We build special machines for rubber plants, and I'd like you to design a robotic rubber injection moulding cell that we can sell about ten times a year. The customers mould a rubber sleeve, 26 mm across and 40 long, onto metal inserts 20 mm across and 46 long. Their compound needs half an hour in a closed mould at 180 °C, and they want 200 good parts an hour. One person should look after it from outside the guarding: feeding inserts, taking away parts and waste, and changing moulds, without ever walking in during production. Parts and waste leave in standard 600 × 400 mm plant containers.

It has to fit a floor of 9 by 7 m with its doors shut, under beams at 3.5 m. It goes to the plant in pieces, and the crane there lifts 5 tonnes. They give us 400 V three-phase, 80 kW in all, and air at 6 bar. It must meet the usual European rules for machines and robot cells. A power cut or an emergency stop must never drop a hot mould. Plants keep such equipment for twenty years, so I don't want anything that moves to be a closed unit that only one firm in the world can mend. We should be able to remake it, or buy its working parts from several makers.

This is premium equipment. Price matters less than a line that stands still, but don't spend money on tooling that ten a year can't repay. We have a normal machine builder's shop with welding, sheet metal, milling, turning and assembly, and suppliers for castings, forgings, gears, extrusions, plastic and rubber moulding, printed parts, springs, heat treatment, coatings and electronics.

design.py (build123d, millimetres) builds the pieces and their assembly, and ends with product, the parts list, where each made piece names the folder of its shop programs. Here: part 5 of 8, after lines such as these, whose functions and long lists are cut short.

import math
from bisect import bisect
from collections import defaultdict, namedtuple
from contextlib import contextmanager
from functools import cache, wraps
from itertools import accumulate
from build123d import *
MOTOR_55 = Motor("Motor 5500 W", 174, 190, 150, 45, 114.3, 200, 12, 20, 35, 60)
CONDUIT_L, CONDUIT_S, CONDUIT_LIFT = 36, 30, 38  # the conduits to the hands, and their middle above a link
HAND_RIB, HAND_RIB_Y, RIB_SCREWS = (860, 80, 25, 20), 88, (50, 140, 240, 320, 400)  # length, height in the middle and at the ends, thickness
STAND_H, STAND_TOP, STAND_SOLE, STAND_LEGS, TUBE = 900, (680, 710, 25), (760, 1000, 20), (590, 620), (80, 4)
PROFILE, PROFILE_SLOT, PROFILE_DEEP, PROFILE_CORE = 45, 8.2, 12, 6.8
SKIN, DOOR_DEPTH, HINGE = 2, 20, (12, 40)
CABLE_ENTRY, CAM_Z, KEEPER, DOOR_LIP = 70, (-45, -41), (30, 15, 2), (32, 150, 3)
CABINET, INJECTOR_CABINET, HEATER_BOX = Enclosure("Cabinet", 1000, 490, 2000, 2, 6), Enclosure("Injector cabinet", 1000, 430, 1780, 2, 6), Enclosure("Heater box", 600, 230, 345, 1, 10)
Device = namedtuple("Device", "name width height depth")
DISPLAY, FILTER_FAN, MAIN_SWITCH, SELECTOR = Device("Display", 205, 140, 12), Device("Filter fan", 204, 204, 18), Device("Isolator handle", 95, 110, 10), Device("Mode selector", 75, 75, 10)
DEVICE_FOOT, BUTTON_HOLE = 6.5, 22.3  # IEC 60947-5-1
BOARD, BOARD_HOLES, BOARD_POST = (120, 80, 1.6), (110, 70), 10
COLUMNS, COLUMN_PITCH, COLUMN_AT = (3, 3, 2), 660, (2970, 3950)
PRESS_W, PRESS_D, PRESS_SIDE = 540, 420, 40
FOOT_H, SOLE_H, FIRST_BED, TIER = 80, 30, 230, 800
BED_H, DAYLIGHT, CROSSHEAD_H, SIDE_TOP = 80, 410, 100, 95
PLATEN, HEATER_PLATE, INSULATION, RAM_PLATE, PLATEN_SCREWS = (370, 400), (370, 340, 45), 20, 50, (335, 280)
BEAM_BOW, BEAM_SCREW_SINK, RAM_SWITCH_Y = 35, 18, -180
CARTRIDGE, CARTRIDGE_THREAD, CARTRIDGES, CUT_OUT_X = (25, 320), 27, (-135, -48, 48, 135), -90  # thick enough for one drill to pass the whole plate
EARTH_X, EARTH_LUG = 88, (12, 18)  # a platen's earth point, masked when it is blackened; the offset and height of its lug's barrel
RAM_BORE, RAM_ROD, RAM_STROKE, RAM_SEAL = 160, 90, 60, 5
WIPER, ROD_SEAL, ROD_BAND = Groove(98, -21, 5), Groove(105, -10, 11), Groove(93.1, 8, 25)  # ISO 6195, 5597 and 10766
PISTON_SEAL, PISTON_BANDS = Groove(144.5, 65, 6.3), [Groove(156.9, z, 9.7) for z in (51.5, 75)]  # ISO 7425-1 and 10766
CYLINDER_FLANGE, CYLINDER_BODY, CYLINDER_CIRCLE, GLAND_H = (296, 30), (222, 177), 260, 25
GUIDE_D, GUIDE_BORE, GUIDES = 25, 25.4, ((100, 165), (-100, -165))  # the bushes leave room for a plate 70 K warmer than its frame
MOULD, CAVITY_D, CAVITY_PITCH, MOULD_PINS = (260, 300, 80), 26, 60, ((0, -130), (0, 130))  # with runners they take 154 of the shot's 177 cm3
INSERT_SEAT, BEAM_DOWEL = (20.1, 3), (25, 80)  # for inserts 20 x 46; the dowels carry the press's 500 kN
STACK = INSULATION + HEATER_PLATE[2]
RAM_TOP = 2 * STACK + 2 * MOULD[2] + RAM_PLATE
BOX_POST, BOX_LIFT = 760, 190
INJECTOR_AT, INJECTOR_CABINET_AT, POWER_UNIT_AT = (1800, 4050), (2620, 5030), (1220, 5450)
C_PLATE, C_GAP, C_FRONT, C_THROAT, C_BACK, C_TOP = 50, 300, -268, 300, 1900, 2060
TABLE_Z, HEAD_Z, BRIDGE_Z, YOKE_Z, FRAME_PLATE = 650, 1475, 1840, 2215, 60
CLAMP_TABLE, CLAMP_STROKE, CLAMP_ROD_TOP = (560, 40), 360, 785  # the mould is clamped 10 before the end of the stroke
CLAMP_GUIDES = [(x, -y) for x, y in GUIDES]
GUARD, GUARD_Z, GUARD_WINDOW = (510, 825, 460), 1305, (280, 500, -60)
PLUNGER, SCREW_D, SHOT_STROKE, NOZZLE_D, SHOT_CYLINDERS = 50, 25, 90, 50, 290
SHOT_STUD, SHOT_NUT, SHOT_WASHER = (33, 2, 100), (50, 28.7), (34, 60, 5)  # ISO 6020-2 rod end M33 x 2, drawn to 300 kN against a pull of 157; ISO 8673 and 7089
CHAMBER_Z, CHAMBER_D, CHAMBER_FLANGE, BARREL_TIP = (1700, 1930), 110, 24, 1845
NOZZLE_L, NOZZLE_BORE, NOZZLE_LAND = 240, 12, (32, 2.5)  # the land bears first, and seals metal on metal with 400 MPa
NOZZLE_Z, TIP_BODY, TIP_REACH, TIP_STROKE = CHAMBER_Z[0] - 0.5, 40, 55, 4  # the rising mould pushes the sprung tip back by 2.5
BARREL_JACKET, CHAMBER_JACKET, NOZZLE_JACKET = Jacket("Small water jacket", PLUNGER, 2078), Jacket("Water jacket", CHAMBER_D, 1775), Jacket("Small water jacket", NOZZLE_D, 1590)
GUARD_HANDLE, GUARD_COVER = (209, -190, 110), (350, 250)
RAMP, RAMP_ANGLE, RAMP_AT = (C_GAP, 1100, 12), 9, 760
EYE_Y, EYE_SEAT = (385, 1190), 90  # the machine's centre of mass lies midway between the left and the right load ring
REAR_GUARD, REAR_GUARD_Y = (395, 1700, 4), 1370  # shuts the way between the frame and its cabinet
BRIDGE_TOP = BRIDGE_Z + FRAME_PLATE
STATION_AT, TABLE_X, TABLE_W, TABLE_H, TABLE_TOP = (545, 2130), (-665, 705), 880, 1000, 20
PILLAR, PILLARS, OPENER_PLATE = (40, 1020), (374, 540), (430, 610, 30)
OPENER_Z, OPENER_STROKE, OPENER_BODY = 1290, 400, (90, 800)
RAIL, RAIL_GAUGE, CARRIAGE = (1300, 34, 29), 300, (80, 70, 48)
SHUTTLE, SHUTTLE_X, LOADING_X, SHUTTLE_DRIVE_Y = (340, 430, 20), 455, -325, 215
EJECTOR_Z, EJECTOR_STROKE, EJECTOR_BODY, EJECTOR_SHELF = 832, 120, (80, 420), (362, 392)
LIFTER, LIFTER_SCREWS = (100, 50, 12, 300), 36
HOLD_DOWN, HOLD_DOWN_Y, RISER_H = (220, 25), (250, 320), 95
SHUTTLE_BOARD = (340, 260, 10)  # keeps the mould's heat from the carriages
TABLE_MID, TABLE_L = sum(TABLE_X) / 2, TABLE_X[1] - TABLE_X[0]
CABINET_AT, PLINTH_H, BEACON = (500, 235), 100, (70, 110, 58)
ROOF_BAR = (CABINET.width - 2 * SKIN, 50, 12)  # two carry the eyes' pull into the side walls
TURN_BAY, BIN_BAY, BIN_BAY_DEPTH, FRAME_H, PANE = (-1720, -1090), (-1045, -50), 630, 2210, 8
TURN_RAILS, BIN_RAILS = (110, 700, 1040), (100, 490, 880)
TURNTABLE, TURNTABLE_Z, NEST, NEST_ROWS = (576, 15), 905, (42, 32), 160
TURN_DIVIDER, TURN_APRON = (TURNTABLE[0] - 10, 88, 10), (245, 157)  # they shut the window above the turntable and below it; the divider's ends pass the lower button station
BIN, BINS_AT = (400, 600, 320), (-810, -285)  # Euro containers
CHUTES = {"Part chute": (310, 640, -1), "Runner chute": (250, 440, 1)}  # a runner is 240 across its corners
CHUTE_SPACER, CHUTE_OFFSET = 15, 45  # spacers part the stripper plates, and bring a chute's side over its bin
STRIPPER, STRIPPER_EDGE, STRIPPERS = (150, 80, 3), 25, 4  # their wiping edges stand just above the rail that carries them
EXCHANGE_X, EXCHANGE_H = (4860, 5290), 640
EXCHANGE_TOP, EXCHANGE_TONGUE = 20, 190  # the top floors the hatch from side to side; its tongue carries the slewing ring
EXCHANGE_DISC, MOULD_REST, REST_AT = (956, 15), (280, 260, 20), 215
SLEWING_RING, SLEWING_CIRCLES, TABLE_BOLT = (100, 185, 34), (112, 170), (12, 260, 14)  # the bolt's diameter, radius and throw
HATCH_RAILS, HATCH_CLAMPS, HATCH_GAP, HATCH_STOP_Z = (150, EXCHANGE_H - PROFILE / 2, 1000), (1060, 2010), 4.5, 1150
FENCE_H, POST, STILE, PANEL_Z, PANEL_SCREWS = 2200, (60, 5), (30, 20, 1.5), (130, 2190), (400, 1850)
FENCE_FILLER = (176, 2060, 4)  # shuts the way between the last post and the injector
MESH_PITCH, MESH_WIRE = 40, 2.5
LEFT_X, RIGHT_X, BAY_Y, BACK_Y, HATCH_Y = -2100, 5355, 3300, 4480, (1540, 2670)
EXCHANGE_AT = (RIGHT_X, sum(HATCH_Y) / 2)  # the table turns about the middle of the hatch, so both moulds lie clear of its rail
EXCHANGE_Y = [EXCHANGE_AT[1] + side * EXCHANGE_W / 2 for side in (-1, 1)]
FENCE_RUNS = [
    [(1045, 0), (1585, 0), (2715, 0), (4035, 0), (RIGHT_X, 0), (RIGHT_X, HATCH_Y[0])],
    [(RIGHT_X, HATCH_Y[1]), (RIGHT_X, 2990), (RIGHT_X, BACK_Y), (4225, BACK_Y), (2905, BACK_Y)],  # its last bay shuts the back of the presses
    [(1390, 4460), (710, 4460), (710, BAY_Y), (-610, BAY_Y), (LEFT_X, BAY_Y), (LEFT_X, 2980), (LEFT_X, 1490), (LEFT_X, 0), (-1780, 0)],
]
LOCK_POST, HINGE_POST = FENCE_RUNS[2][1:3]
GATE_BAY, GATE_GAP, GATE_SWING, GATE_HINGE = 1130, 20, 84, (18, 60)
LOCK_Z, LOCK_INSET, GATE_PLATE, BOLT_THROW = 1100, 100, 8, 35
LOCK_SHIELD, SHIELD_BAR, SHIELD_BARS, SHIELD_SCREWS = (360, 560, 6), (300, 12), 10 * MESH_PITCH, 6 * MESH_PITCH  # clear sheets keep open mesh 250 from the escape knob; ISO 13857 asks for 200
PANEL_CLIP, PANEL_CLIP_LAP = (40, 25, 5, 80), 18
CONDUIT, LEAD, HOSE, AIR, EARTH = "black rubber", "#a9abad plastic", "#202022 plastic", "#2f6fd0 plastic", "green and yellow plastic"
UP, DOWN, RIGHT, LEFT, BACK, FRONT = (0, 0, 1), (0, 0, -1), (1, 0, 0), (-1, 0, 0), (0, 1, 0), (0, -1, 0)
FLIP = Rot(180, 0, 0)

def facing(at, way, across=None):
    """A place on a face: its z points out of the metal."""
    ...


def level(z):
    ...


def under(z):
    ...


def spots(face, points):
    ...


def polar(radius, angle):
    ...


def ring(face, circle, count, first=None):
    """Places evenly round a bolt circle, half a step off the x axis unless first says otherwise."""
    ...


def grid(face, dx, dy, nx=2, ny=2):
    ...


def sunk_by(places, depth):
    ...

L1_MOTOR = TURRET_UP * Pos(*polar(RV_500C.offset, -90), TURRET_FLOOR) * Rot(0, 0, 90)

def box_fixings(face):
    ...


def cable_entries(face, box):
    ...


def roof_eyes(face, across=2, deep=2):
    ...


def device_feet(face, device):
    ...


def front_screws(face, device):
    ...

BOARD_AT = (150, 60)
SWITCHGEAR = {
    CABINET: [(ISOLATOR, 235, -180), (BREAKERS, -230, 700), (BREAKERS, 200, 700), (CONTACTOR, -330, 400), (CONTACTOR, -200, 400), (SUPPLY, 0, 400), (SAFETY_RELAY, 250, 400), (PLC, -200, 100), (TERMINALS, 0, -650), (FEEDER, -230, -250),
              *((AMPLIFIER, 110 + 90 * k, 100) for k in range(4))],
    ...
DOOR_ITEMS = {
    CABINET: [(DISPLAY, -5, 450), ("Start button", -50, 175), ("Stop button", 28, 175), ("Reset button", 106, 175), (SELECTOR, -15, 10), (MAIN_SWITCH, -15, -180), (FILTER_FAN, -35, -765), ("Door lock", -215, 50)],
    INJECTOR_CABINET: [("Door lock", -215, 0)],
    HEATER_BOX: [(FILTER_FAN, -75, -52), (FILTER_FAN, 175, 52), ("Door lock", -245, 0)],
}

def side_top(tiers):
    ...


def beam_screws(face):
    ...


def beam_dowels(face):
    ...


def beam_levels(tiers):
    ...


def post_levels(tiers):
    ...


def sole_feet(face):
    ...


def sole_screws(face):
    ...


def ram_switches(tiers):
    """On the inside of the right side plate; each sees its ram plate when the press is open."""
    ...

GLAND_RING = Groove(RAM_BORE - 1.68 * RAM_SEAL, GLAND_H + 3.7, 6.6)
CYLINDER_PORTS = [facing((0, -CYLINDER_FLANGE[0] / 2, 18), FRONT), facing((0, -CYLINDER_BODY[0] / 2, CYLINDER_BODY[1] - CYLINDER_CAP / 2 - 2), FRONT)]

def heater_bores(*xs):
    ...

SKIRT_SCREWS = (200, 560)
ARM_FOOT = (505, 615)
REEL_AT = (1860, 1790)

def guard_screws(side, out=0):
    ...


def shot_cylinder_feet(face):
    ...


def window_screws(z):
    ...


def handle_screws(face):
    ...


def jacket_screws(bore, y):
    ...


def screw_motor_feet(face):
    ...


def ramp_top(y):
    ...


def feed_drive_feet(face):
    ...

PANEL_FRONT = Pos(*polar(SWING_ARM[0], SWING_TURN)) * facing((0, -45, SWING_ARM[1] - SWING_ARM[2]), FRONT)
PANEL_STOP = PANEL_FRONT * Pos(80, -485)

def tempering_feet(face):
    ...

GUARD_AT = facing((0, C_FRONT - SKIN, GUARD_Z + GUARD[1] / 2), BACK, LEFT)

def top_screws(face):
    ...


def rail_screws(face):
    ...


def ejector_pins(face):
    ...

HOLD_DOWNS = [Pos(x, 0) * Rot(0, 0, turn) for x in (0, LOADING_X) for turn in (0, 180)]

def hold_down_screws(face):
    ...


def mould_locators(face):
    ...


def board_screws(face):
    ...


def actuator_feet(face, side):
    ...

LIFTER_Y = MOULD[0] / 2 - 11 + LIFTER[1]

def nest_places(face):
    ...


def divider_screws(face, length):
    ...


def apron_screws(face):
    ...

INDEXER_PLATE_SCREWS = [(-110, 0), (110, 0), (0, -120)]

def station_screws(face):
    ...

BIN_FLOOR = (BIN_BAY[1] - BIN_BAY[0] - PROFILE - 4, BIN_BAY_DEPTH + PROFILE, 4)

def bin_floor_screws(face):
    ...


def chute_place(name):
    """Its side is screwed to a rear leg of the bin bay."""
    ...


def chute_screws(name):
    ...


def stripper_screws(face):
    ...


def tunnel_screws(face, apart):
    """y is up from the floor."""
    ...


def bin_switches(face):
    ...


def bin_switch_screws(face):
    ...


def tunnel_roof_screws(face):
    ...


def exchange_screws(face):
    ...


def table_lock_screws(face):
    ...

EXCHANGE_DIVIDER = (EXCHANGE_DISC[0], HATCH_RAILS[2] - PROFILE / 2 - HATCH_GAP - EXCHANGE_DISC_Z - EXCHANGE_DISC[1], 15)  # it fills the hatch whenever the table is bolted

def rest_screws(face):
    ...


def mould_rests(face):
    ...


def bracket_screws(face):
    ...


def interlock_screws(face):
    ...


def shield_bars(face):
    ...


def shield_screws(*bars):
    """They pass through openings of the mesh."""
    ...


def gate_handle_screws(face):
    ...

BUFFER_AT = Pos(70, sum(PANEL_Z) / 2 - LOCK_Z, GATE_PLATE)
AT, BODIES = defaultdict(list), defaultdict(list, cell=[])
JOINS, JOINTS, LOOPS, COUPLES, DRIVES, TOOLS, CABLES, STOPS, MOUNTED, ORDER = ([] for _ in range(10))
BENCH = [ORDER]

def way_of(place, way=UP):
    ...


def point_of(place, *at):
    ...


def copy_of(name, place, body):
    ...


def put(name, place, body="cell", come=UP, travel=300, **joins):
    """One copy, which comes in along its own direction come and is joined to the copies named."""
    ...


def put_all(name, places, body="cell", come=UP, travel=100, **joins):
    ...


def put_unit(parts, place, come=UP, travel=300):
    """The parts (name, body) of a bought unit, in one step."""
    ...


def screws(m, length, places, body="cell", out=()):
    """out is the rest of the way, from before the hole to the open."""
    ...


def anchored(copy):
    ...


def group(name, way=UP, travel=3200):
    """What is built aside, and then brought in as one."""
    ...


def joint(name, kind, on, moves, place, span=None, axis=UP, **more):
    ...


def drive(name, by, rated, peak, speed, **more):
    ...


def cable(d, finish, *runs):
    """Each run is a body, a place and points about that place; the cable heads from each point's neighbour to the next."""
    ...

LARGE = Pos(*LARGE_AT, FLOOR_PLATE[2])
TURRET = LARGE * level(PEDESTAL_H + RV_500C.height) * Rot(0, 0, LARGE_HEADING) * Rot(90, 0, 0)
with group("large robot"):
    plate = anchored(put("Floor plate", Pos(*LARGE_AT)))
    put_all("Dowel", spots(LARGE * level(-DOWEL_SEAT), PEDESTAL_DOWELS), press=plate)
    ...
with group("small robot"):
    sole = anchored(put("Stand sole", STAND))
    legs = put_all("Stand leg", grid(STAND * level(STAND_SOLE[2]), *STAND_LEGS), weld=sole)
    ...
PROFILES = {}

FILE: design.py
def enclosure(box, place, base=None):
    """A welded sheet enclosure; place is the middle of its underside, and its doors face -y."""
    back = place * facing((0, box.depth / 2, box.height / 2), FRONT)
    floor = put(f"{box.name} floor", place, **({"weld": base} if base else {}))
    for side in (-1, 1) if base else ():
        anchored(put("Anchor plate", place * Pos(side * (box.width / 2 - 39), box.depth / 2 - 10, -place.position.Z) * Rot(0, 0, 90), come=RIGHT, weld=base))
    shell = put(f"{box.name} shell", back, come=BACK, weld=floor)
    bars = put_all("Roof bar", roof_eyes(place * level(box.height - SKIN - ROOF_BAR[2]), across=1), weld=shell) if box is CABINET else []
    roof = put(f"{box.name} roof", place * level(box.height - SKIN), weld=[shell, *bars])
    put(f"{box.name} back plate", back * level(SKIN), travel=600, **({} if box is HEATER_BOX else {"weld": shell}))
    for name, entry in zip(("Supply entry", "Lead entry", "Lead entry") if box is HEATER_BOX else ("Grommet",) * 3, cable_entries(place * level(SKIN), box)):
        put(name, entry, travel=20, press=floor)
    inside = back * level(SKIN + box.plate)
    for device, x, y in SWITCHGEAR[box]:
        put(device.name, inside * Pos(x, y), travel=600)
        screws(5, 12, device_feet(inside * Pos(x, y, DEVICE_FOOT), device))
    if box is HEATER_BOX:
        posts = grid(inside * Pos(*BOARD_AT), *BOARD_HOLES)
        put_all("Standoff", posts)
        put("Heater board", inside * Pos(*BOARD_AT, BOARD_POST))
        screws(3, 6, sunk_by(posts, -BOARD_POST - BOARD[2]))
    if box is CABINET:
        top = place * level(box.height)
        put_unit([("Beacon", "cell"), *((f"{colour} beacon lamp", "cell", level(BEACON[1] + k * BEACON[2])) for k, colour in enumerate(("Green", "Amber", "Red")))], top)
        screws(4, 8, [at * under(-SKIN) for at in ring(top, 54, 3)], out=[(0, 0, -40), (0, -600, 0)])
        put_all("Roof eye", roof_eyes(top))
    front = -box.depth / 2 - DOOR_DEPTH - 2
    lock_x = next(x for item, x, _ in DOOR_ITEMS[box] if item == "Door lock") + box.width / 4 * (box.doors - 1)
    put(f"{box.name} keeper", place * Pos(lock_x - 35, front - CAM_Z[1] - 0.5 - KEEPER[1] / 2, SKIN), come=FRONT, weld=[floor, bars[0] if bars else roof])
    number = len(AT[f"{box.name} keeper"])
    latch = f"{box.name.lower()} lock {number}"
    for side in (-1, 1)[-box.doors:]:
        name = f"{box.name} {'door' if side > 0 else 'left door'}"
        body = f"{name.lower()} {len(AT[name]) + 1}"
        outside = place * facing((side * box.width / 4 * (box.doors - 1), front, box.height / 2), FRONT)
        with group(body, way_of(outside), 300):
            door = put(name, outside * Rot(0, 180, 0), body)
            if side < 0:
                put("Door lip", outside * Pos(box.width / 4 - 4, 0) * under(-DOOR_DEPTH), body, weld=door)  # behind the right door, which holds this one shut
            for item, x, y in DOOR_ITEMS[box] if side > 0 else ():
                at = outside * Pos(x, y)
                if isinstance(item, Device):
                    unit = put(item.name, at, body)
                    screws(4, 8, front_screws(at * under(-SKIN), item), body)
                    if item is DISPLAY:
                        put("Display glass", at * level(item.depth - 2), body, glue=unit)
                elif item == "Door lock":
                    lock = put_unit([(item, body), ("Lock insert", latch)], at)
                    put("Panel nut", at * under(-SKIN), body, travel=50)
                    put("Lock cam", at * Rot(0, 0, 90), latch, DOWN)
                    screws(6, 12, [at * under(CAM_Z[0])], latch)
                    joint(latch, "hinge", body, latch, at, axis=DOWN, holds_by=lock)
                else:
                    put(item, at, body)
                    put("Panel nut", at * under(-SKIN), body, travel=45)
        for z in (0.2, 0.8):
            knuckle = place * Pos(side * (box.width + HINGE[0]) / 2, front - 4, z * box.height)
            fixed, moving = put_unit([("Hinge pin half", "cell"), ("Hinge socket half", body)], knuckle, (side, 0, 0), 50)
            JOINS.extend([[fixed, shell, "weld"], [moving, door, "weld"]])
        joint(body, "hinge", "cell", body, knuckle, (0, 90), (0, 0, side), **({"after": {f"{box.name.lower()} door {number}": 90}} if side < 0 else {}))
        STOPS.append({"joint": body, "at": 90, "between": [moving, fixed]})
    return roof


def profile_frame(members, feet, fixings=(), panes=()):
    """Slotted bars (name, from, to). Each end that meets another bar's side is screwed through it; fixings are threads in a side, feet the places of floor brackets.
    Bars of one name are drilled alike, and some serve in two frames."""
    bars = [(name, facing(a, tuple((Vector(b) - Vector(a)).normalized())), math.dist(a, b), set()) for name, a, b in members]

    def hole_in(point, way, kind, off):
        for _, place, length, holes in bars:
            x, y, z = point_of(place.inverse(), *point)
            u = way_of(place.inverse(), way)
            if abs(u[2]) < 0.5 and 0 < z < length and math.hypot(x - off * u[0], y - off * u[1]) < 0.1:
                holes.add((kind, z, tuple(round(v) for v in u)))
                return True

    heads = []
    for _, place, length, holes in bars:
        for z, way in ((0, DOWN), (length, UP)):
            if hole_in(point_of(place, 0, 0, z), way_of(place, way), "head", -PROFILE / 2):
                holes.add(("end", z, way))
                heads.append(place * facing((0, 0, z), way) * level(PROFILE - PROFILE_DEEP))
    for face in sum(map(bracket_screws, feet), list(fixings)):
        hole_in(point_of(face), way_of(face), "thread", PROFILE / 2)
    for k, (name, place, length, holes) in enumerate(bars):
        PROFILES[name] = (length, tuple(sorted(holes | set(PROFILES.get(name, (0, ()))[1]))))
        upright = place.position.Z == 0
        if panes and k == len(bars) - 1:
            for pane, at in panes:
                put(pane, at, come=RIGHT, travel=1200)
            put(name, place, come=way_of(place.inverse() * at, RIGHT))
        else:
            put(name, place, come=way_of(place.inverse()), travel=300 if upright else 40)
    for head in heads:
        screws(8, 50, [head])
    for face in feet:
        anchored(put("Floor bracket", face))
        screws(6, 35, bracket_screws(face * level(8)), out=[Vector(way_of(face)) * 130, Vector(way_of(face, RIGHT)) * 1200])


def fit_platen(face, body, kind=""):
    """Insulation and heater plate on a face, their leads toward its +y."""
    put(f"{kind} insulation".strip().capitalize(), face, body, FRONT, 500)
    plate = face * level(INSULATION)
    with group(f"heater {len(AT['Thermocouple']) + 1}", FRONT, 500):
        put(f"{kind} heater plate".strip().capitalize(), plate, body)
        put_all("Cartridge heater", [plate * bore for bore in heater_bores(*CARTRIDGES)], body, travel=CARTRIDGE[1] + 30)
        put("Thermocouple", plate * heater_bores(0)[0], body, travel=100)
        put("Thermal cut-out", plate * heater_bores(CUT_OUT_X)[0], body, travel=100)
        put_all("Earth lug", [plate * point for point in heater_bores(EARTH_X)], body)
        screws(6, 12, [plate * point * level(1) for point in heater_bores(EARTH_X)], body)
    screws(10, 70, grid(face * level(STACK - 12), *PLATEN_SCREWS), body, [(0, -600, 0)])


def fit_seal(name, place, body, carrier):
    """A seal or a guide band, sprung into its groove."""
    seal = copy_of(name, place, body)
    BENCH[-1].append({"put": [seal], "in_place": "opened"})
    JOINS.append([seal, carrier, "press"])


def fit_beam_end(column, side, z, held):
    """Side plate and beam are squared and screwed tight; then the dowels' holes are reamed through both, and the pair is marked. The sole comes on last."""
    flank = column * facing((side * (PRESS_W / 2 + PRESS_SIDE), 0, z), (side, 0, 0))
    screws(12, 40, beam_screws(flank * level(-BEAM_SCREW_SINK)))
    put_all("Beam dowel", beam_dowels(flank * level(-BEAM_DOWEL[1])), press=held)


# ---- Curing presses
OVER = Rot(0, 180, 0)
PRESSES, BOXES = [], []
for n, tiers in enumerate(COLUMNS):
    column = Pos(COLUMN_AT[0] + n * COLUMN_PITCH, COLUMN_AT[1])
    with group(f"column {n + 1}"):
        size, beams = "Tall" if tiers == 3 else "Short", []
        put(f"{size} press side", column * facing((-PRESS_W / 2, 0, 0), LEFT, FRONT), come=BACK)
        for k in range(tiers):
            bed = column * level(FIRST_BED + k * TIER)
            head, ram = bed * level(DAYLIGHT + CROSSHEAD_H), f"ram {len(PRESSES) + 1}"
            PRESSES.append((ram, bed, n))
            with group(f"bed of {ram}", FRONT, 600):
                bed_plate = put("Press bed", bed * level(-BED_H))
                fit_platen(bed, "cell")
            with group(f"head of {ram}", FRONT, 600):
                crosshead = put("Crosshead", bed * level(DAYLIGHT))
                put_all("Guide bush", spots(head * level(-60), GUIDES), press=crosshead)
                gland = put("Gland", head)
                for name, cut in (("Rod wiper", WIPER), ("Rod seal", ROD_SEAL), ("Rod guide band", ROD_BAND)):
                    fit_seal(name, head * level(cut.z), "cell", gland)
                fit_seal("Gland O-ring", head * level(GLAND_RING.z + GLAND_RING.width / 2), "cell", gland)
                piston = put("Press piston", head, ram)
                for name, cut in (("Piston seal", PISTON_SEAL), *(("Piston guide band", band) for band in PISTON_BANDS)):
                    fit_seal(name, head * level(cut.z), ram, piston)
                cylinder = put("Press cylinder", head * level(GLAND_H))
                screws(16, 80, ring(head * level(GLAND_H + CYLINDER_FLANGE[1]), CYLINDER_CIRCLE, 8))
                put_all("Hose fitting", [head * level(GLAND_H) * port for port in sunk_by(CYLINDER_PORTS, 1)])
                with group(f"plate of {ram}", DOWN, 300):
                    plate = put("Ram plate", bed * level(RAM_TOP - RAM_PLATE), ram)
                    put_all("Press guide rod", spots(bed * level(RAM_TOP - RAM_PLATE), GUIDES), ram, press=plate)
                screws(20, 70, [bed * under(RAM_TOP - RAM_PLATE + 21)], ram)
                fit_platen(bed * level(RAM_TOP - RAM_PLATE) * OVER, ram)
            for z, held in zip(beam_levels(tiers)[2 * k:], (bed_plate, crosshead)):
                fit_beam_end(column, -1, z, held)
                beams.append((z, held))
            joint(ram, "slide", "cell", ram, head, (0, RAM_STROKE))
            drive(ram, (cylinder, piston), 400000, 500000, 20)
            with group(f"mould of {ram}", FRONT, 600):
                parting = bed * level(STACK + MOULD[2])
                lower = put("Lower mould half", parting, rests=f"Heater plate-{len(AT['Heater plate']) - 1}")
                put_all("Mould pin", spots(parting * level(-25), MOULD_PINS), press=lower)
                put("Sprue bush", parting, press=put("Upper mould half", parting * FLIP, come=DOWN, rests=lower))
        with group(f"right side {n + 1}", RIGHT, 200):
            flank = column * facing((PRESS_W / 2, 0, 0), RIGHT)
            put(f"{size} press side", flank)
            put_all("Ram switch", [flank * at for at in ram_switches(tiers)])
        for z, held in beams:
            fit_beam_end(column, 1, z, held)
        put("Column sole", column * level(FOOT_H), come=DOWN, travel=60)
        screws(16, 60, [hole for at in grid(column * under(FOOT_H), PRESS_W + PRESS_SIDE, 0, 2, 1) for hole in sole_screws(at)])
        MOUNTED.extend(put_all("Levelling foot", sole_feet(column), come=DOWN))
        box = column * Pos(0, (PRESS_D - HEATER_BOX.depth) / 2, side_top(tiers) + BOX_LIFT)
        BOXES.append(box)
        foot = side_top(tiers) + BOX_LIFT + HEATER_BOX.height - BOX_POST
        fixings = box_fixings(box * facing((0, HEATER_BOX.depth / 2 + PROFILE - PROFILE_DEEP, HEATER_BOX.height / 2), BACK))
        PROFILES["Box post"] = (BOX_POST, tuple(("head", z - foot, BACK) for z in sorted({*post_levels(tiers), *(round(f.position.Z, 1) for f in fixings)})))
        for x in (-HEATER_BOX.width / 2 + 18, HEATER_BOX.width / 2 - 18):
            put("Box post", column * Pos(x, (PRESS_D + PROFILE) / 2, foot), come=BACK)
            screws(8, 50, [column * facing((x, PRESS_D / 2 + PROFILE - PROFILE_DEEP, z), BACK) for z in post_levels(tiers)])
        with group(f"heater box {n + 1}", UP, 500):
            enclosure(HEATER_BOX, box)
        screws(8, 50, fixings)

# ---- Injection machine
INJECTOR = Pos(*INJECTOR_AT)


def clamp_jacket(jacket, copy, held, body="cell"):
    JOINS.append([copy, held, "clamp"])
    screws(6, 25, [INJECTOR * level(jacket.z) * at for at in jacket_screws(jacket.bore, -15)], body)

with group("injection machine"):
    bars = [put("Foot bar", INJECTOR * Pos(0, y, FOOT_H)) for y in (C_FRONT + 70, C_BACK - 70)]
    sides = [put("C plate", INJECTOR * facing((x, 0, 0), RIGHT), come=BACK, weld=bars) for x in (-C_GAP / 2 - C_PLATE, C_GAP / 2)]
    put("Frame back", INJECTOR * facing((0, REAR_GUARD_Y, 1100), BACK), weld=sides)
    put("Fence filler", facing((INJECTOR_AT[0] - (C_GAP + FENCE_FILLER[0]) / 2 - C_PLATE, FENCE_RUNS[2][0][1], sum(PANEL_Z) / 2), BACK), weld=sides[0])
    put("Rear guard", INJECTOR * facing(((C_GAP + REAR_GUARD[0]) / 2 + C_PLATE, REAR_GUARD_Y, 1000), BACK), weld=sides[1])
    table = put("Clamp table", INJECTOR * level(TABLE_Z), come=FRONT, travel=700, weld=sides)
    put("Throat shield", INJECTOR * facing((CLAMP_TABLE[0] / 2 - 8, 60, (TABLE_Z + CLAMP_TABLE[1] + GUARD_Z) / 2), RIGHT), weld=table)
    put("Head plate", INJECTOR * level(HEAD_Z), come=FRONT, travel=700, weld=sides)
    put("Bridge", INJECTOR * level(BRIDGE_Z), weld=sides)
    FEED = INJECTOR * Pos(0, RAMP_AT, C_TOP + 20) * Rot(RAMP_ANGLE, 0, 0) * Pos(0, RAMP[1] / 2 - 20)
    put("Ramp", FEED, weld=sides)
    for y in (C_FRONT + 70, C_BACK - 70):
        MOUNTED.extend(put_all("Levelling foot", grid(INJECTOR * Pos(0, y), 470, 0, 2, 1), come=DOWN))
    put_all("Guide bush", spots(INJECTOR * level(TABLE_Z - 20), CLAMP_GUIDES), press=table)
    clamp = put_unit([("Clamp cylinder", "cell"), ("Clamp piston rod", "clamp", level(CLAMP_ROD_TOP - TABLE_Z))], INJECTOR * level(TABLE_Z), DOWN, 600)
    screws(20, 70, ring(INJECTOR * level(TABLE_Z + CLAMP_TABLE[1] - 2), 200, 6, 0), out=[(0, 0, 80), (0, -600, 0)])
    CLAMP = INJECTOR * level(CLAMP_ROD_TOP + RAM_PLATE)
    with group("clamp plate", UP, 560):
        plate = put("Ram plate", CLAMP * FLIP, "clamp")
        put_all("Clamp guide rod", [at * FLIP for at in spots(CLAMP, CLAMP_GUIDES)], "clamp", press=plate)
    screws(20, 70, [CLAMP * level(-21)], "clamp")
    fit_platen(CLAMP, "clamp")
    put_all("Locating pin", spots(CLAMP * level(STACK), MOULD_PINS), "clamp")
    fit_platen(INJECTOR * level(HEAD_Z) * OVER, "cell", "Nozzle")
    jackets = [put(jacket.name, INJECTOR * level(jacket.z), come=FRONT, travel=500) for jacket in (NOZZLE_JACKET, CHAMBER_JACKET)]
    with group("shot chamber", UP, 700):
        chamber, nozzle = put("Shot chamber", INJECTOR * level(BRIDGE_TOP)), put("Nozzle", INJECTOR * level(NOZZLE_Z), come=DOWN)
        screws(12, 40, ring(INJECTOR * under(NOZZLE_Z - 20), 80, 4))
        TIP = INJECTOR * under(NOZZLE_Z - NOZZLE_L)
        tip = put_unit([("Nozzle tip", "cell"), ("Nozzle tip slide", "nozzle tip")], TIP, travel=100)
    screws(10, 40, ring(INJECTOR * level(BRIDGE_TOP + CHAMBER_FLANGE), 134, 4))
    clamp_jacket(CHAMBER_JACKET, jackets[1], chamber)
    clamp_jacket(NOZZLE_JACKET, jackets[0], nozzle)
    for at in grid(INJECTOR * level(BRIDGE_TOP), SHOT_CYLINDERS, 0, 2, 1):
        shot = put_unit([("Shot cylinder", "cell"), ("Shot piston rod", "plunger", level(YOKE_Z - BRIDGE_TOP))], at)
        screws(16, 60, shot_cylinder_feet(at * level(25)))
        put("Rod washer", at * level(YOKE_Z - BRIDGE_TOP - SHOT_WASHER[2]), "plunger")
    YOKE = INJECTOR * level(YOKE_Z + FRAME_PLATE)
    with group("plunger", UP, 500):
        barrel = put("Barrel", INJECTOR * level(YOKE_Z), "plunger")
        clamp_jacket(BARREL_JACKET, put(BARREL_JACKET.name, INJECTOR * level(BARREL_JACKET.z), "plunger", DOWN, 400), barrel, "plunger")
        put("Yoke", INJECTOR * level(YOKE_Z), "plunger")
        screws(10, 70, ring(YOKE * level(-11), 78, 4), "plunger")
        turning = put_unit([("Screw motor", "plunger"), ("Screw motor shaft", "screw")], YOKE)
        screws(12, 40, screw_motor_feet(YOKE * level(20)), "plunger")
        put("Plasticising screw", INJECTOR * level(YOKE_Z), "screw", DOWN, 600, press=turning[1])
    put_all("Rod washer", grid(YOKE, SHOT_CYLINDERS, 0, 2, 1), "plunger")
    put_all("Rod nut", grid(YOKE * level(SHOT_WASHER[2]), SHOT_CYLINDERS, 0, 2, 1), "plunger")
    put("Skirt", INJECTOR * facing((0, C_FRONT - SKIN, (TABLE_Z + FOOT_H) / 2), BACK, LEFT), come=DOWN, travel=600)
    screws(6, 12, [INJECTOR * facing((side * (C_GAP + C_PLATE) / 2, C_FRONT - SKIN, z), FRONT) for side in (-1, 1) for z in SKIRT_SCREWS])
    with group("guard", FRONT, 600):
        guard = put("Guard", INJECTOR * GUARD_AT)
        for side in (-1, 1):
            put("Guard side cover", INJECTOR * facing((side * GUARD[0] / 2, 10, GUARD_Z + 85), (side, 0, 0)), weld=guard)
        put("Window gasket", INJECTOR * GUARD_AT, come=DOWN, glue=guard)
        put("Guard handle", INJECTOR * GUARD_AT * Pos(*GUARD_HANDLE[:2]) * FLIP)
        screws(5, 12, handle_screws(INJECTOR * GUARD_AT * Pos(*GUARD_HANDLE[:2], SKIN)))
        put("Guard window", INJECTOR * GUARD_AT * level(SKIN))
        screws(5, 12, [INJECTOR * GUARD_AT * hole * FLIP for hole in window_screws(0)])
    for side in (-1, 1):
        screws(6, 12, [INJECTOR * level(BRIDGE_Z) * hole for hole in guard_screws(side, SKIN)])
    put("Feed drive", FEED * level(RAMP[2]))  # its rollers turn inside it; drawn as one piece
    screws(10, 25, feed_drive_feet(FEED * level(RAMP[2] + 10)))
    reel = INJECTOR * facing((-C_GAP / 2 - C_PLATE, *REEL_AT), LEFT)
    put("Strip reel", reel)  # the screw clamps its axle, on which it turns; drawn as one piece
    screws(16, 80, [reel * level(55)])
    put_all("Lifting eye", [INJECTOR * Pos((C_GAP + C_PLATE) / 2, EYE_Y[1], ramp_top(EYE_Y[1])), INJECTOR * Pos(-(C_GAP + C_PLATE) / 2, EYE_Y[0], C_TOP) * Rot(0, 0, 220)])
    arm = INJECTOR * Pos(-(C_GAP + C_PLATE) / 2, sum(ARM_FOOT) / 2, C_TOP)
    put("Operator screen", arm * PANEL_FRONT * Pos(0, -215), glue=put("Swing arm", arm))
    put("Stop button", arm * PANEL_STOP, travel=60)
    screws(16, 45, grid(arm * level(20), 0, ARM_FOOT[1] - ARM_FOOT[0], 1, 2))
anchored(put("Power unit", Pos(*POWER_UNIT_AT), come=LEFT, travel=1500))
SIDE_CABINET = Pos(*INJECTOR_CABINET_AT, 120) * Rot(0, 0, 90)
with group("injector cabinet"):
    roof = enclosure(INJECTOR_CABINET, SIDE_CABINET, put("Injector cabinet plinth", SIDE_CABINET * FLIP))
    shelf = Pos(INJECTOR_CABINET_AT[0] - 90, INJECTOR_CABINET_AT[1] + 440, 120 + INJECTOR_CABINET.height)
    put("Tempering shelf", shelf, weld=roof)
    put("Tempering unit", shelf * Pos(0, 60, 8))
    screws(6, 12, tempering_feet(shelf * Pos(0, 60, 13)))
joint("clamp", "slide", "cell", "clamp", CLAMP, (0, CLAMP_STROKE))
joint("shot", "slide", "cell", "plunger", YOKE, (0, SHOT_STROKE), DOWN)
joint("screw", "hinge", "plunger", "screw", YOKE)
joint("nozzle tip", "slide", "cell", "nozzle tip", TIP * level(TIP_BODY / 2), (0, TIP_STROKE), DOWN, holds_by=tip)
drive("clamp", clamp, 300000, 306000, 100)
drive("shot", shot, 295000, 313000, 30)
drive("screw", turning, 90, 115, 900)

# ---- Mould station
STATION = Pos(*STATION_AT)
with group("mould station"):
    bench, size, top = STATION * Pos(TABLE_MID, 0), TUBE[0], STATION * level(TABLE_H)
    frame_z = TABLE_H - TABLE_TOP - size / 2
    legs = [put("Table leg", at * level(10), weld=anchored(put("Table foot", at * Rot(0, 0, 90)))) for at in grid(bench, TABLE_L - size, TABLE_W - size)]
    beams, bearers = [], []
    for k, side in enumerate((-1, 1)):
        y = side * (TABLE_W - size) / 2
        for z in (100, EJECTOR_SHELF[0] - size / 2):
            rail = put("Table rail", bench * facing((size - TABLE_L / 2, y, z), RIGHT), come=(side, 0, 0), weld=legs[k::2])
        bearers.append(rail)
        beams.append(put("Table beam", bench * facing((-TABLE_L / 2, y, frame_z), RIGHT), come=BACK, weld=legs[k::2]))
    for k, side in enumerate((-1, 1)):
        for z, others in ((100, legs[2 * k:2 * k + 2]), (frame_z, beams)):
            put("Table tie", bench * facing((side * (TABLE_L - size) / 2, size - TABLE_W / 2, z), BACK), come=(side, 0, 0), weld=others)
    LOADING = STATION * Pos(LOADING_X, 0)
    put("Ejector shelf", LOADING * level(EJECTOR_SHELF[0]), weld=bearers)
    ejector = put_unit([("Ejector cylinder", "cell"), ("Ejector rod", "ejector", level(EJECTOR_Z - EJECTOR_SHELF[1]))], LOADING * level(EJECTOR_SHELF[1]), travel=1000)
    screws(10, 40, actuator_feet(LOADING * level(EJECTOR_SHELF[1] + 15), EJECTOR_BODY[0]))
    plate = put("Ejector plate", LOADING * level(EJECTOR_Z), "ejector")
    screws(16, 45, [LOADING * level(EJECTOR_Z + 20)], "ejector")
    put_all("Ejector pin", ejector_pins(LOADING * level(EJECTOR_Z + 10)), "ejector", press=plate)
    put("Table top", top * level(-TABLE_TOP))
    SLED = top * Pos(SHUTTLE_X, 0)
    for side in (-1, 1):
        screws(8, 35, top_screws(top * Pos(TABLE_MID, side * (TABLE_W - size) / 2)))
        at = top * Pos(TABLE_MID, side * RAIL_GAUGE / 2)
        put("Guide rail", at)
        screws(8, 35, rail_screws(at * level(RAIL[2] - 10)))
        put_all("Carriage", grid(SLED * Pos(0, side * RAIL_GAUGE / 2), 240, 0, 2, 1), "shuttle", RIGHT, 500)
    at = top * Pos(TABLE_MID + 40, SHUTTLE_DRIVE_Y)
    rodless = put_unit([("Shuttle axis", "cell"), ("Shuttle slide", "shuttle", Pos(SHUTTLE_X - TABLE_MID - 40, 0))], at)
    screws(8, 25, grid(at * level(10), 1170, 0, 2, 1))
    deck = SLED * level(CARRIAGE[2] + SHUTTLE[2])
    put("Shuttle", SLED * level(CARRIAGE[2]), "shuttle")
    screws(8, 25, [hole for at in grid(deck * level(-9), 240, RAIL_GAUGE) for hole in grid(at, 0, 50, 1, 2)], "shuttle")
    screws(6, 20, grid(deck * Pos(0, SHUTTLE_DRIVE_Y + 12, -7), 100, 0, 2, 1), "shuttle")
    put("Shuttle board", deck, "shuttle")
    screws(6, 25, board_screws(deck * level(SHUTTLE_BOARD[2])), "shuttle")
    put_all("Locating pin", mould_locators(deck), "shuttle")
    for at in HOLD_DOWNS:
        put("Riser", top * at)
        put("Hold-down", top * at * level(RISER_H))
        screws(16, 140, hold_down_screws(top * at * level(RISER_H + HOLD_DOWN[1])))
    put_all("Pillar", grid(top, *PILLARS))
    for side in (-1, 1):
        screws(16, 45, grid(top * Pos(0, side * PILLARS[1] / 2) * under(-TABLE_TOP), PILLARS[0], 0, 2, 1), out=[(0, 0, -150), (0, side * 400, 0)])
    OPENER = STATION * level(OPENER_Z)
    with group("opener platen", UP, 900):
        platen = put("Opener platen", OPENER, "opener")
        put_all("Pillar bush", grid(OPENER, *PILLARS), "opener", press=platen)
        for turn in (0, 180):
            put("Lifter", OPENER * Rot(0, 0, turn) * facing((-LIFTER[3] / 2, -LIFTER_Y, -LIFTER[0] / 2), RIGHT, DOWN), "opener", RIGHT)
        screws(10, 40, grid(OPENER * level(OPENER_PLATE[2]), 110, 2 * (LIFTER_Y - LIFTER_SCREWS), 3, 2), "opener")
    OPENER_HEAD = top * level(PILLAR[1] + OPENER_PLATE[2])
    put("Opener head", top * level(PILLAR[1]))
    screws(16, 60, grid(OPENER_HEAD, *PILLARS))
    opener = put_unit([("Opener cylinder", "cell"), ("Opener rod", "opener", OPENER_HEAD.inverse() * OPENER * under(OPENER_PLATE[2]))], OPENER_HEAD, travel=900)
    screws(10, 40, actuator_feet(OPENER_HEAD * level(15), OPENER_BODY[0]))
    screws(16, 60, [OPENER * FLIP], "opener")
joint("shuttle", "slide", "cell", "shuttle", SLED, (0, SHUTTLE_X - LOADING_X), LEFT)
joint("opener", "slide", "cell", "opener", OPENER, (0, OPENER_STROKE))
joint("ejector", "slide", "cell", "ejector", LOADING * level(EJECTOR_Z), (0, EJECTOR_STROKE))
drive("shuttle", rodless, 350, 480, 400, brake=True)
drive("opener", opener, 12000, 17000, 150, brake=True)
drive("ejector", ejector, 7000, 10000, 50, brake=True)

# ---- Control cabinet
MAIN_CABINET = Pos(*CABINET_AT, PLINTH_H)
with group("control cabinet"):
    enclosure(CABINET, MAIN_CABINET, put("Cabinet plinth", MAIN_CABINET * FLIP))

# ---- Loading frame, with the insert turntable and the bins
HALF, TOP_RAIL, PANES = PROFILE / 2, FRAME_H - PROFILE / 2, {}


def glazed_bay(name, start, end, rails, glazed):
    """Two uprights with rails between them, and panes (name, from rail, to rail) in their slots."""
    start, end = Vector(start), Vector(end)
    along = (end - start).normalized()
    members = [(f"{name} upright", tuple(start), tuple(start + (0, 0, FRAME_H)))]
    members += [(rail, tuple(start + along * HALF + (0, 0, z)), tuple(end - along * HALF + (0, 0, z))) for rail, z in rails]
    panes = []
    for pane, z0, z1 in glazed:
        PANES[pane] = tuple(s - PROFILE + 2 * PROFILE_DEEP - 0.2 for s in ((end - start).length, z1 - z0))
        panes.append((pane, facing((start + end) / 2 + (0, 0, (z0 + z1) / 2), tuple(along.cross(Vector(UP))), tuple(along)) * level(-PANE / 2)))
    return members, [(f"{name} upright", tuple(end), tuple(end + (0, 0, FRAME_H)))], panes


def fit_divider(name, size, top, thick, body):
    put(name, top * facing((0, size[2] / 2, 0), FRONT), body, BACK)
    screws(5, 25, divider_screws(top * under(-thick), size[0]), body)


TURN_AT = Pos(sum(TURN_BAY) / 2, 0)
with group("turntable bay"):
    x, z = TURN_AT.position.X, TURN_RAILS[1]
    members, last, panes = glazed_bay("Turntable bay", (TURN_BAY[0], 0), (TURN_BAY[1], 0), [("Turntable bay rail", h) for h in (*TURN_RAILS, TOP_RAIL)],
                                      [("Turntable lower pane", *TURN_RAILS[:2]), ("Turntable upper pane", TURN_RAILS[2], TOP_RAIL)])
    members += [("Turntable arm", (x, -HALF, z), (x, HALF - 200, z)), ("Turntable leg", (x, -200, 0), (x, -200, z + HALF))]
    fixings = spots(TURN_AT * level(z + HALF), INDEXER_PLATE_SCREWS)
    STATIONS = [facing((TURN_BAY[1], -HALF, h), FRONT) for h in (1020, 1152)]
    aprons = [facing((u + side * (PROFILE - TURN_APRON[0]) / 2, HALF, TURNTABLE_Z - 8 - TURN_APRON[1] / 2), BACK, (side, 0, 0)) for u, side in zip(TURN_BAY, (-1, 1))]
    feet = [facing((u, HALF, 0), BACK, LEFT) for u in TURN_BAY]
    profile_frame(members + last, feet, sum([*map(station_screws, STATIONS), *map(apron_screws, aprons)], fixings), panes)
    put("Indexer plate", TURN_AT * level(z + HALF), travel=150)
    screws(6, 35, sunk_by(fixings, -10))
    with group("turntable", FRONT, 700):
        indexer = put_unit([("Indexer", "cell"), ("Indexer flange", "turntable")], TURN_AT * level(z + HALF + 10))
        table = put("Turntable", TURN_AT * level(TURNTABLE_Z), "turntable")
        screws(6, 25, ring(TURN_AT * level(TURNTABLE_Z + TURNTABLE[1]), 50, 4), "turntable")
        put_all("Nest", nest_places(TURN_AT * level(TURNTABLE_Z + TURNTABLE[1])), "turntable", press=table)
        fit_divider("Turntable divider", TURN_DIVIDER, TURN_AT * level(TURNTABLE_Z + TURNTABLE[1]), TURNTABLE[1], "turntable")
    BENCH[-1][-1] = {"put": ["@turntable"], "path": [[0, 0, 8], [0, -700, 0]]}
    screws(8, 25, grid(TURN_AT * level(z + HALF + 22), 144, 144))
    for at in STATIONS:
        put("Stop station", at)
        screws(6, 35, station_screws(at * level(4)))
    for at in aprons:
        put("Turntable apron", at)
        screws(6, 35, apron_screws(at * level(PANE)))
# The table turns only while a station's hold-to-run button is held, with its torque safely limited to 15 N m: 53 N at the rim
joint("turntable", "hinge", "cell", "turntable", TURN_AT * level(TURNTABLE_Z), (0, 180))
drive("turntable", indexer, 40, 80, 60, brake=True)

with group("bin bay"):
    (x0, x1), y, middle = BIN_BAY, BIN_BAY_DEPTH, sum(BIN_BAY) / 2
    members, last, panes = glazed_bay("Bin bay", (x0, 0), (x1, 0), [("Bin bay rail", z) for z in (*BIN_RAILS, TOP_RAIL)], [("Bin bay lower pane", *BIN_RAILS[1:]), ("Bin bay upper pane", BIN_RAILS[2], TOP_RAIL)])
    members += [("Bin bay leg", (x, y, 0), (x, y, BIN_RAILS[2] + HALF)) for x in BIN_BAY]
    members += [("Bin bay rail", (x0 + HALF, y, z), (x1 - HALF, y, z)) for z in BIN_RAILS]
    members += [("Turntable bay rail", (x, HALF, z), (x, y - HALF, z)) for x, z in [*((x, z - PROFILE) for x in BIN_BAY for z in BIN_RAILS[1:]), (middle, BIN_RAILS[1]), (x1 - 340, BIN_RAILS[2])]]
    floor_at = Pos(middle, y / 2, BIN_RAILS[0] + HALF)
    feet = [facing((u, HALF, 0), BACK, LEFT) for u in BIN_BAY]
    BIN_BACK, roof = facing((middle, y + HALF, 0), BACK, LEFT), Pos(middle, y, BIN_RAILS[1] + HALF)
    walls = [("Bin tunnel side", facing((x0 + HALF, y / 2, 0), RIGHT), y), ("Bin tunnel side", facing((x1 - HALF, y / 2, 0), LEFT, FRONT), y), ("Bin tunnel back", BIN_BACK, x1 - x0)]
    pack = facing((chute_place("Runner chute").position.X, y - HALF, BIN_RAILS[2]), FRONT)
    fixings = [*map(chute_screws, CHUTES), *(tunnel_screws(at, apart) for _, at, apart in walls), tunnel_roof_screws(roof), stripper_screws(pack)]
    profile_frame(members + last, feet, sum(fixings, bin_floor_screws(floor_at)), panes)
    floor = put("Bin floor", floor_at, come=FRONT, travel=800)
    screws(6, 35, bin_floor_screws(floor_at * level(BIN_FLOOR[2])))
    for name, at, apart in walls:
        put(name, at, travel=100)
        screws(6, 35, tunnel_screws(at * level(PANE), apart))
    put_all("Bin switch", [at * FLIP for at in bin_switches(BIN_BACK)])
    screws(4, 16, [hole for at in bin_switches(BIN_BACK * level(PANE)) for hole in bin_switch_screws(at)], out=[(0, 300, 0)])
    put("Bin tunnel roof", roof, come=BACK, travel=700)
    screws(6, 35, tunnel_roof_screws(roof * level(PANE)))
    for name in CHUTES:
        put(name, chute_place(name), come=BACK, travel=600)
        for out in range(0, CHUTE_OFFSET, CHUTE_SPACER):
            put_all("Chute spacer", sunk_by(chute_screws(name), -out), come=RIGHT)
        screws(6, 80, sunk_by(chute_screws(name), -SKIN - CHUTE_OFFSET), out=[(0, -35, 0), (0, 0, 400)])
    for k in range(STRIPPERS):
        at = pack * level(k * (STRIPPER[2] + CHUTE_SPACER))
        if k:
            put_all("Chute spacer", stripper_screws(at * level(-CHUTE_SPACER)), come=BACK)
        put("Stripper plate", at, come=BACK)
    screws(6, 80, stripper_screws(at * level(STRIPPER[2])), out=[(0, 0, 400)])
    for name, x in zip(("Green bin", "Red bin"), BINS_AT):
        put(name, Pos(x, BIN[1] / 2 - HALF, floor_at.position.Z + BIN_FLOOR[2]), come=FRONT, travel=700, rests=floor)

# ---- Mould exchange table: the operator turns it by hand, once the safety controller has drawn its bolt
EXCHANGE = Pos(*EXCHANGE_AT, EXCHANGE_H + EXCHANGE_TOP)
TABLE_LOCK = EXCHANGE * Pos(-TABLE_BOLT[1], 0, -EXCHANGE_TOP)
with group("exchange table"):
    (x0, x1), (y0, y1) = EXCHANGE_X, EXCHANGE_Y
    top = Pos(*EXCHANGE_AT, EXCHANGE_H)
    members = [("Exchange leg", (x, y, 0), (x, y, EXCHANGE_H)) for x in EXCHANGE_X for y in EXCHANGE_Y]
    members += [("Exchange cross rail", (x0 + HALF, y, z), (x1 - HALF, y, z)) for y in EXCHANGE_Y for z in (150, EXCHANGE_H - HALF - PROFILE)]
    members += [("Clear panel rail", (x, y0 + HALF, z), (x, y1 - HALF, z)) for x in EXCHANGE_X for z in (150 + PROFILE, EXCHANGE_H - HALF)]
    feet = [facing((x0 - HALF, y, 0), LEFT, FRONT) for y in EXCHANGE_Y]
    profile_frame(members, feet, exchange_screws(top))
    put("Exchange top", top)
    screws(6, 50, exchange_screws(top * level(EXCHANGE_TOP)))
    bolt = put_unit([("Table lock", "cell"), ("Table bolt", "table bolt")], TABLE_LOCK, DOWN, 100)
    screws(5, 35, table_lock_screws(TABLE_LOCK * level(EXCHANGE_TOP)))
    put_unit([("Slewing ring outer ring", "cell"), ("Slewing ring inner ring", "exchange disc")], EXCHANGE)
    screws(5, 35, ring(EXCHANGE * level(SLEWING_RING[2] - 8), SLEWING_CIRCLES[1], 8))
    deck = EXCHANGE * level(SLEWING_RING[2] + EXCHANGE_DISC[1])
    with group("exchange disc", UP, 300):
        put("Exchange disc", EXCHANGE * level(SLEWING_RING[2]), "exchange disc")
        fit_divider("Exchange divider", EXCHANGE_DIVIDER, deck * Rot(0, 0, 90), EXCHANGE_DISC[1], "exchange disc")
        for at in mould_rests(deck):
            put("Mould rest", at, "exchange disc")
            screws(8, 25, rest_screws(at * level(MOULD_REST[2] - 9)), "exchange disc")
            put_all("Locating pin", mould_locators(at * level(MOULD_REST[2])), "exchange disc")
    screws(6, 25, ring(deck, SLEWING_CIRCLES[0], 8), "exchange disc")
joint("exchange disc", "hinge", "cell", "exchange disc", EXCHANGE, after={"table bolt": TABLE_BOLT[2]})
joint("table bolt", "slide", "cell", "table bolt", TABLE_LOCK, (0, TABLE_BOLT[2]), DOWN)
drive("table bolt", bolt, 30, 30, 100)
with group("clear panel", RIGHT, 1000):
    members, last, panes = glazed_bay("Clear panel", *((RIGHT_X, y) for y in EXCHANGE_Y), [("Clear panel rail", z) for z in (*HATCH_RAILS, TOP_RAIL)],
                                      [("Clear panel lower pane", *HATCH_RAILS[:2]), ("Clear panel upper pane", HATCH_RAILS[2], TOP_RAIL)])  # the pane under the table
    sill, z = EXCHANGE_X[1] - EXCHANGE_X[0] - HALF, EXCHANGE_H + HALF  # two bars shut the hatch under the disc
    members += [("Exchange cross rail", (RIGHT_X, y + way * HALF, z), (RIGHT_X, y + way * sill, z)) for y, way in zip(EXCHANGE_Y, (1, -1))]
    HATCH_STOP = facing((RIGHT_X + HALF, EXCHANGE_Y[1], HATCH_STOP_Z), RIGHT)
    hatch_clamps = [facing((RIGHT_X - HALF, y, z), LEFT, toward) for y, toward in zip(EXCHANGE_Y, (FRONT, BACK)) for z in HATCH_CLAMPS]
    profile_frame(members + last, [facing((RIGHT_X + HALF, y, 0), RIGHT) for y in EXCHANGE_Y], station_screws(HATCH_STOP) + hatch_clamps, panes)
    put("Stop station", HATCH_STOP)
    screws(6, 35, station_screws(HATCH_STOP * level(4)))

# ---- Fence
BAYS = set()
GATE = Pos(*HINGE_POST) * Rot(0, 0, 90) * Pos((POST[0] + GATE_GAP) / 2, (POST[0] - STILE[1]) / 2)
KNUCKLES = [GATE * level(z - 100) for z in PANEL_SCREWS]


def weld_panel(bay, panel, body="cell"):
    BAYS.add(bay)
    apart = bay - POST[0] - STILE[0]
    stiles = put_all("Stile", grid(panel * level(PANEL_Z[0]), apart, 0, 2, 1), body)
    rails = [put(f"Panel rail {bay}", panel * facing(((STILE[0] - apart) / 2, 0, z), RIGHT), body, LEFT, weld=stiles) for z in (PANEL_Z[0] + STILE[1] / 2, sum(PANEL_Z) / 2, PANEL_Z[1] - STILE[1] / 2)]
    return stiles, rails, put(f"Mesh {bay}", panel * facing((0, -STILE[1] / 2, sum(PANEL_Z) / 2), FRONT), body, weld=stiles)


def fit_lock_shield(outside, depth, stile, body="cell", turn=Pos()):
    """outside is the outer face of a panel's frame; the shield lies depth behind it, and is screwed on from within the cell."""
    put_all("Shield bar", shield_bars(outside * level(-STILE[1])), body, RIGHT, 40, weld=stile)
    put("Lock shield", outside * level(-depth - LOCK_SHIELD[2]) * turn, body, DOWN)
    screws(5, 25, shield_screws(*shield_bars(outside * under(-depth - LOCK_SHIELD[2]))), body)


for run in FENCE_RUNS:
    turns = [math.degrees(math.atan2(b[1] - a[1], b[0] - a[0])) for a, b in zip(run, run[1:])]
    corners = [at for at, before, after in zip(run[1:], turns, turns[1:]) if before != after]
    for at, turn in zip(run, turns + turns[-1:]):
        with group("lock post" if at == LOCK_POST else f"post {len(AT['Post']) + 1}", LEFT if at == FENCE_RUNS[2][0] else UP, 200):
            post = put("Post", Pos(*at, 10), weld=anchored(put("Anchor plate", Pos(*at) * Rot(0, 0, turn + 90))))
            if at == HINGE_POST:
                put_all("Gate hinge pin", KNUCKLES, come=RIGHT, weld=post)
            put("Post lamp" if at == LOCK_POST else "Post cap", Pos(*at, FENCE_H - 4), press=post)
    for a, b, turn in zip(run, run[1:], turns):
        if a == LOCK_POST:
            continue
        bay = round(math.dist(a, b))
        panel, reach = Pos((a[0] + b[0]) / 2, (a[1] + b[1]) / 2) * Rot(0, 0, turn), (bay - POST[0]) / 2 - STILE[0]
        with group(f"panel {len(AT['Stile']) // 2 + 1}", way_of(panel, FRONT), 100):
            stiles, _, mesh = weld_panel(bay, panel)
            if b == LOCK_POST:
                fit_lock_shield(panel * facing((reach - STILE[0], -STILE[1] / 2, LOCK_Z), FRONT, LEFT), STILE[1], stiles[1], turn=Pos(SHIELD_SCREWS, 0) * Rot(0, 0, 180))
        if a == HINGE_POST:
            beside_gate = mesh
        for side in (-1, 1):
            screws(5, 35, [panel * facing((side * reach, 0, z), (-side, 0, 0)) for z in PANEL_SCREWS], out=[Vector(way_of(panel, BACK)) * 60, (0, 0, FENCE_H)])
        for side, at, stile in zip((-1, 1), (a, b), stiles):
            if at not in corners:
                heel = side * (reach + STILE[0] + PANEL_CLIP_LAP - PANEL_CLIP[0]), STILE[1] / 2 + PANEL_CLIP[1]
                put_all("Panel clip", [panel * facing((*heel, z), (0, 0, -side), (side, 0, 0)) for z in PANEL_SCREWS], come=FRONT, travel=40, weld=stile)
put_all("Hatch clamp", hatch_clamps)
screws(6, 35, sunk_by(hatch_clamps, -12))

# ---- Service gate: it opens outward, the interlock frees its tongue only when the cell stands still, and the knob inside always does
GATE_LOCK = GATE * facing((LOCK_POST[1] - GATE.position.Y - LOCK_INSET, STILE[1] / 2, LOCK_Z), BACK, LEFT)
INTERLOCK = GATE_LOCK * Pos(-LOCK_INSET, 0)
with group("gate", UP, 60):
    stiles, rails, _ = weld_panel(GATE_BAY, GATE * Pos((GATE_GAP + GATE_BAY - POST[0]) / 2, 0), "gate")
    put_all("Gate hinge socket", KNUCKLES, "gate", LEFT, weld=stiles[0])
    put("Gate plate", GATE_LOCK, "gate", weld=[stiles[1], rails[1]])
    fit_lock_shield(GATE_LOCK, STILE[1] + 2 * MESH_WIRE, stiles[1], "gate")
    handle = put_unit([("Gate handle", "gate"), ("Gate tongue", "gate tongue")], GATE_LOCK * level(GATE_PLATE))
    screws(6, 12, gate_handle_screws(GATE_LOCK * level(GATE_PLATE + 5)), "gate")
    put("Escape knob", GATE_LOCK * under(GATE_PLATE - 60), "gate", press=handle[0])  # a square and a grub screw hold it
    buffer = put("Gate buffer", GATE_LOCK * BUFFER_AT, "gate")
BENCH[-1][-1] = {"put": ["@gate"], "path": [[0, 0, 60], [-300, 0, 0]]}
put("Interlock", INTERLOCK, come=LEFT, travel=100)
put_all("One-way screw", interlock_screws(INTERLOCK * level(5)), travel=20)
joint("gate", "hinge", "cell", "gate", KNUCKLES[0], (0, GATE_SWING), after={"gate tongue": BOLT_THROW}, lifts_off=True)
joint("gate tongue", "slide", "gate", "gate tongue", GATE_LOCK * Pos(-70, 0, GATE_PLATE + 20), (0, BOLT_THROW), RIGHT, holds_by=handle)
STOPS.append({"joint": "gate", "at": GATE_SWING, "between": [buffer, beside_gate]})

# ---- Cables and hoses


def beside(runs, shift):
    return [(body, place, *(tuple(Vector(at) + Vector(shift)) for at in ats)) for body, place, *ats in runs]


def through_clamps(*clamps):
    return [tuple(point_of(at, x, 0, CONDUIT_LIFT)) for at in clamps for x in (-40, -15, 15, 40)]


def motor_leads(motor, face, body, lane, *runs):
    """The power and brake cable, and the encoder cable; lane is (radius, angle) of their place in the harness."""
    d, (radius, angle) = max(4, round(motor.side / 14)), lane
    for k, (y, z) in enumerate(((0.6 * motor.side, 0.55 * motor.body), (0.56 * motor.cap, motor.body + motor.cap_h / 3))):
        across, along = polar(radius, angle + 200 * k)
        cable(d - k * d // 3, LEAD, *beside(runs, (across, 0, along)), (body, face, *[(0, y + 4 * d, z)] * (d > 4), (0, y, z)))


def air_lines(body, valves, gripper, *places):
    for k, place in enumerate(places):
        for side in (-1, 1):
            flank, ahead = (-side, 0) if k else (side, 50)
            cable(6, AIR, (body, valves, (0, side * (9 + 18 * k), 58), (ahead / 4, side * (30 + 18 * k), 95), (ahead / 2, side * (HAND_RIB_Y + 20), 100), (2 * ahead - 30, side * (HAND_RIB_Y + 55), 55)),
                  (body, place, (-0.9 * gripper.length, flank * gripper.open, -gripper.height / 3), (-0.8 * gripper.length, flank * 12, -gripper.height / 2), (-gripper.length / 2, flank * 6, -gripper.height / 2)))


# Large robot: the harness rises through the hollow reducer of the first axis
RISER = [("cell", LARGE, (0, -20, 380), (0, 90, 440), (0, 20, 550), (0, 0, 620), (0, 0, 740)), ("turret", TURRET, (0, 60, 0))]

motor_leads(MOTOR_55, TURRET * L1_MOTOR, "turret", (24, 0), *RISER, ("turret", TURRET, (-50, 125, 20), (-170, 140, 110)))
for side, face, angle in ((-1, L2_MOTOR, 45), (1, L3_MOTOR, 90)):
    way = [(-20, 140, -70), (-30, 220, -250), (150, 480, -400)] if side < 0 else [(60, 130, 20), (125, 170, 80), (135, 300, 115), (140, 400, 190), (240, 520, 380)]
    motor_leads(MOTOR_55, face, "turret", (24, angle), *RISER, ("turret", TURRET, *way))
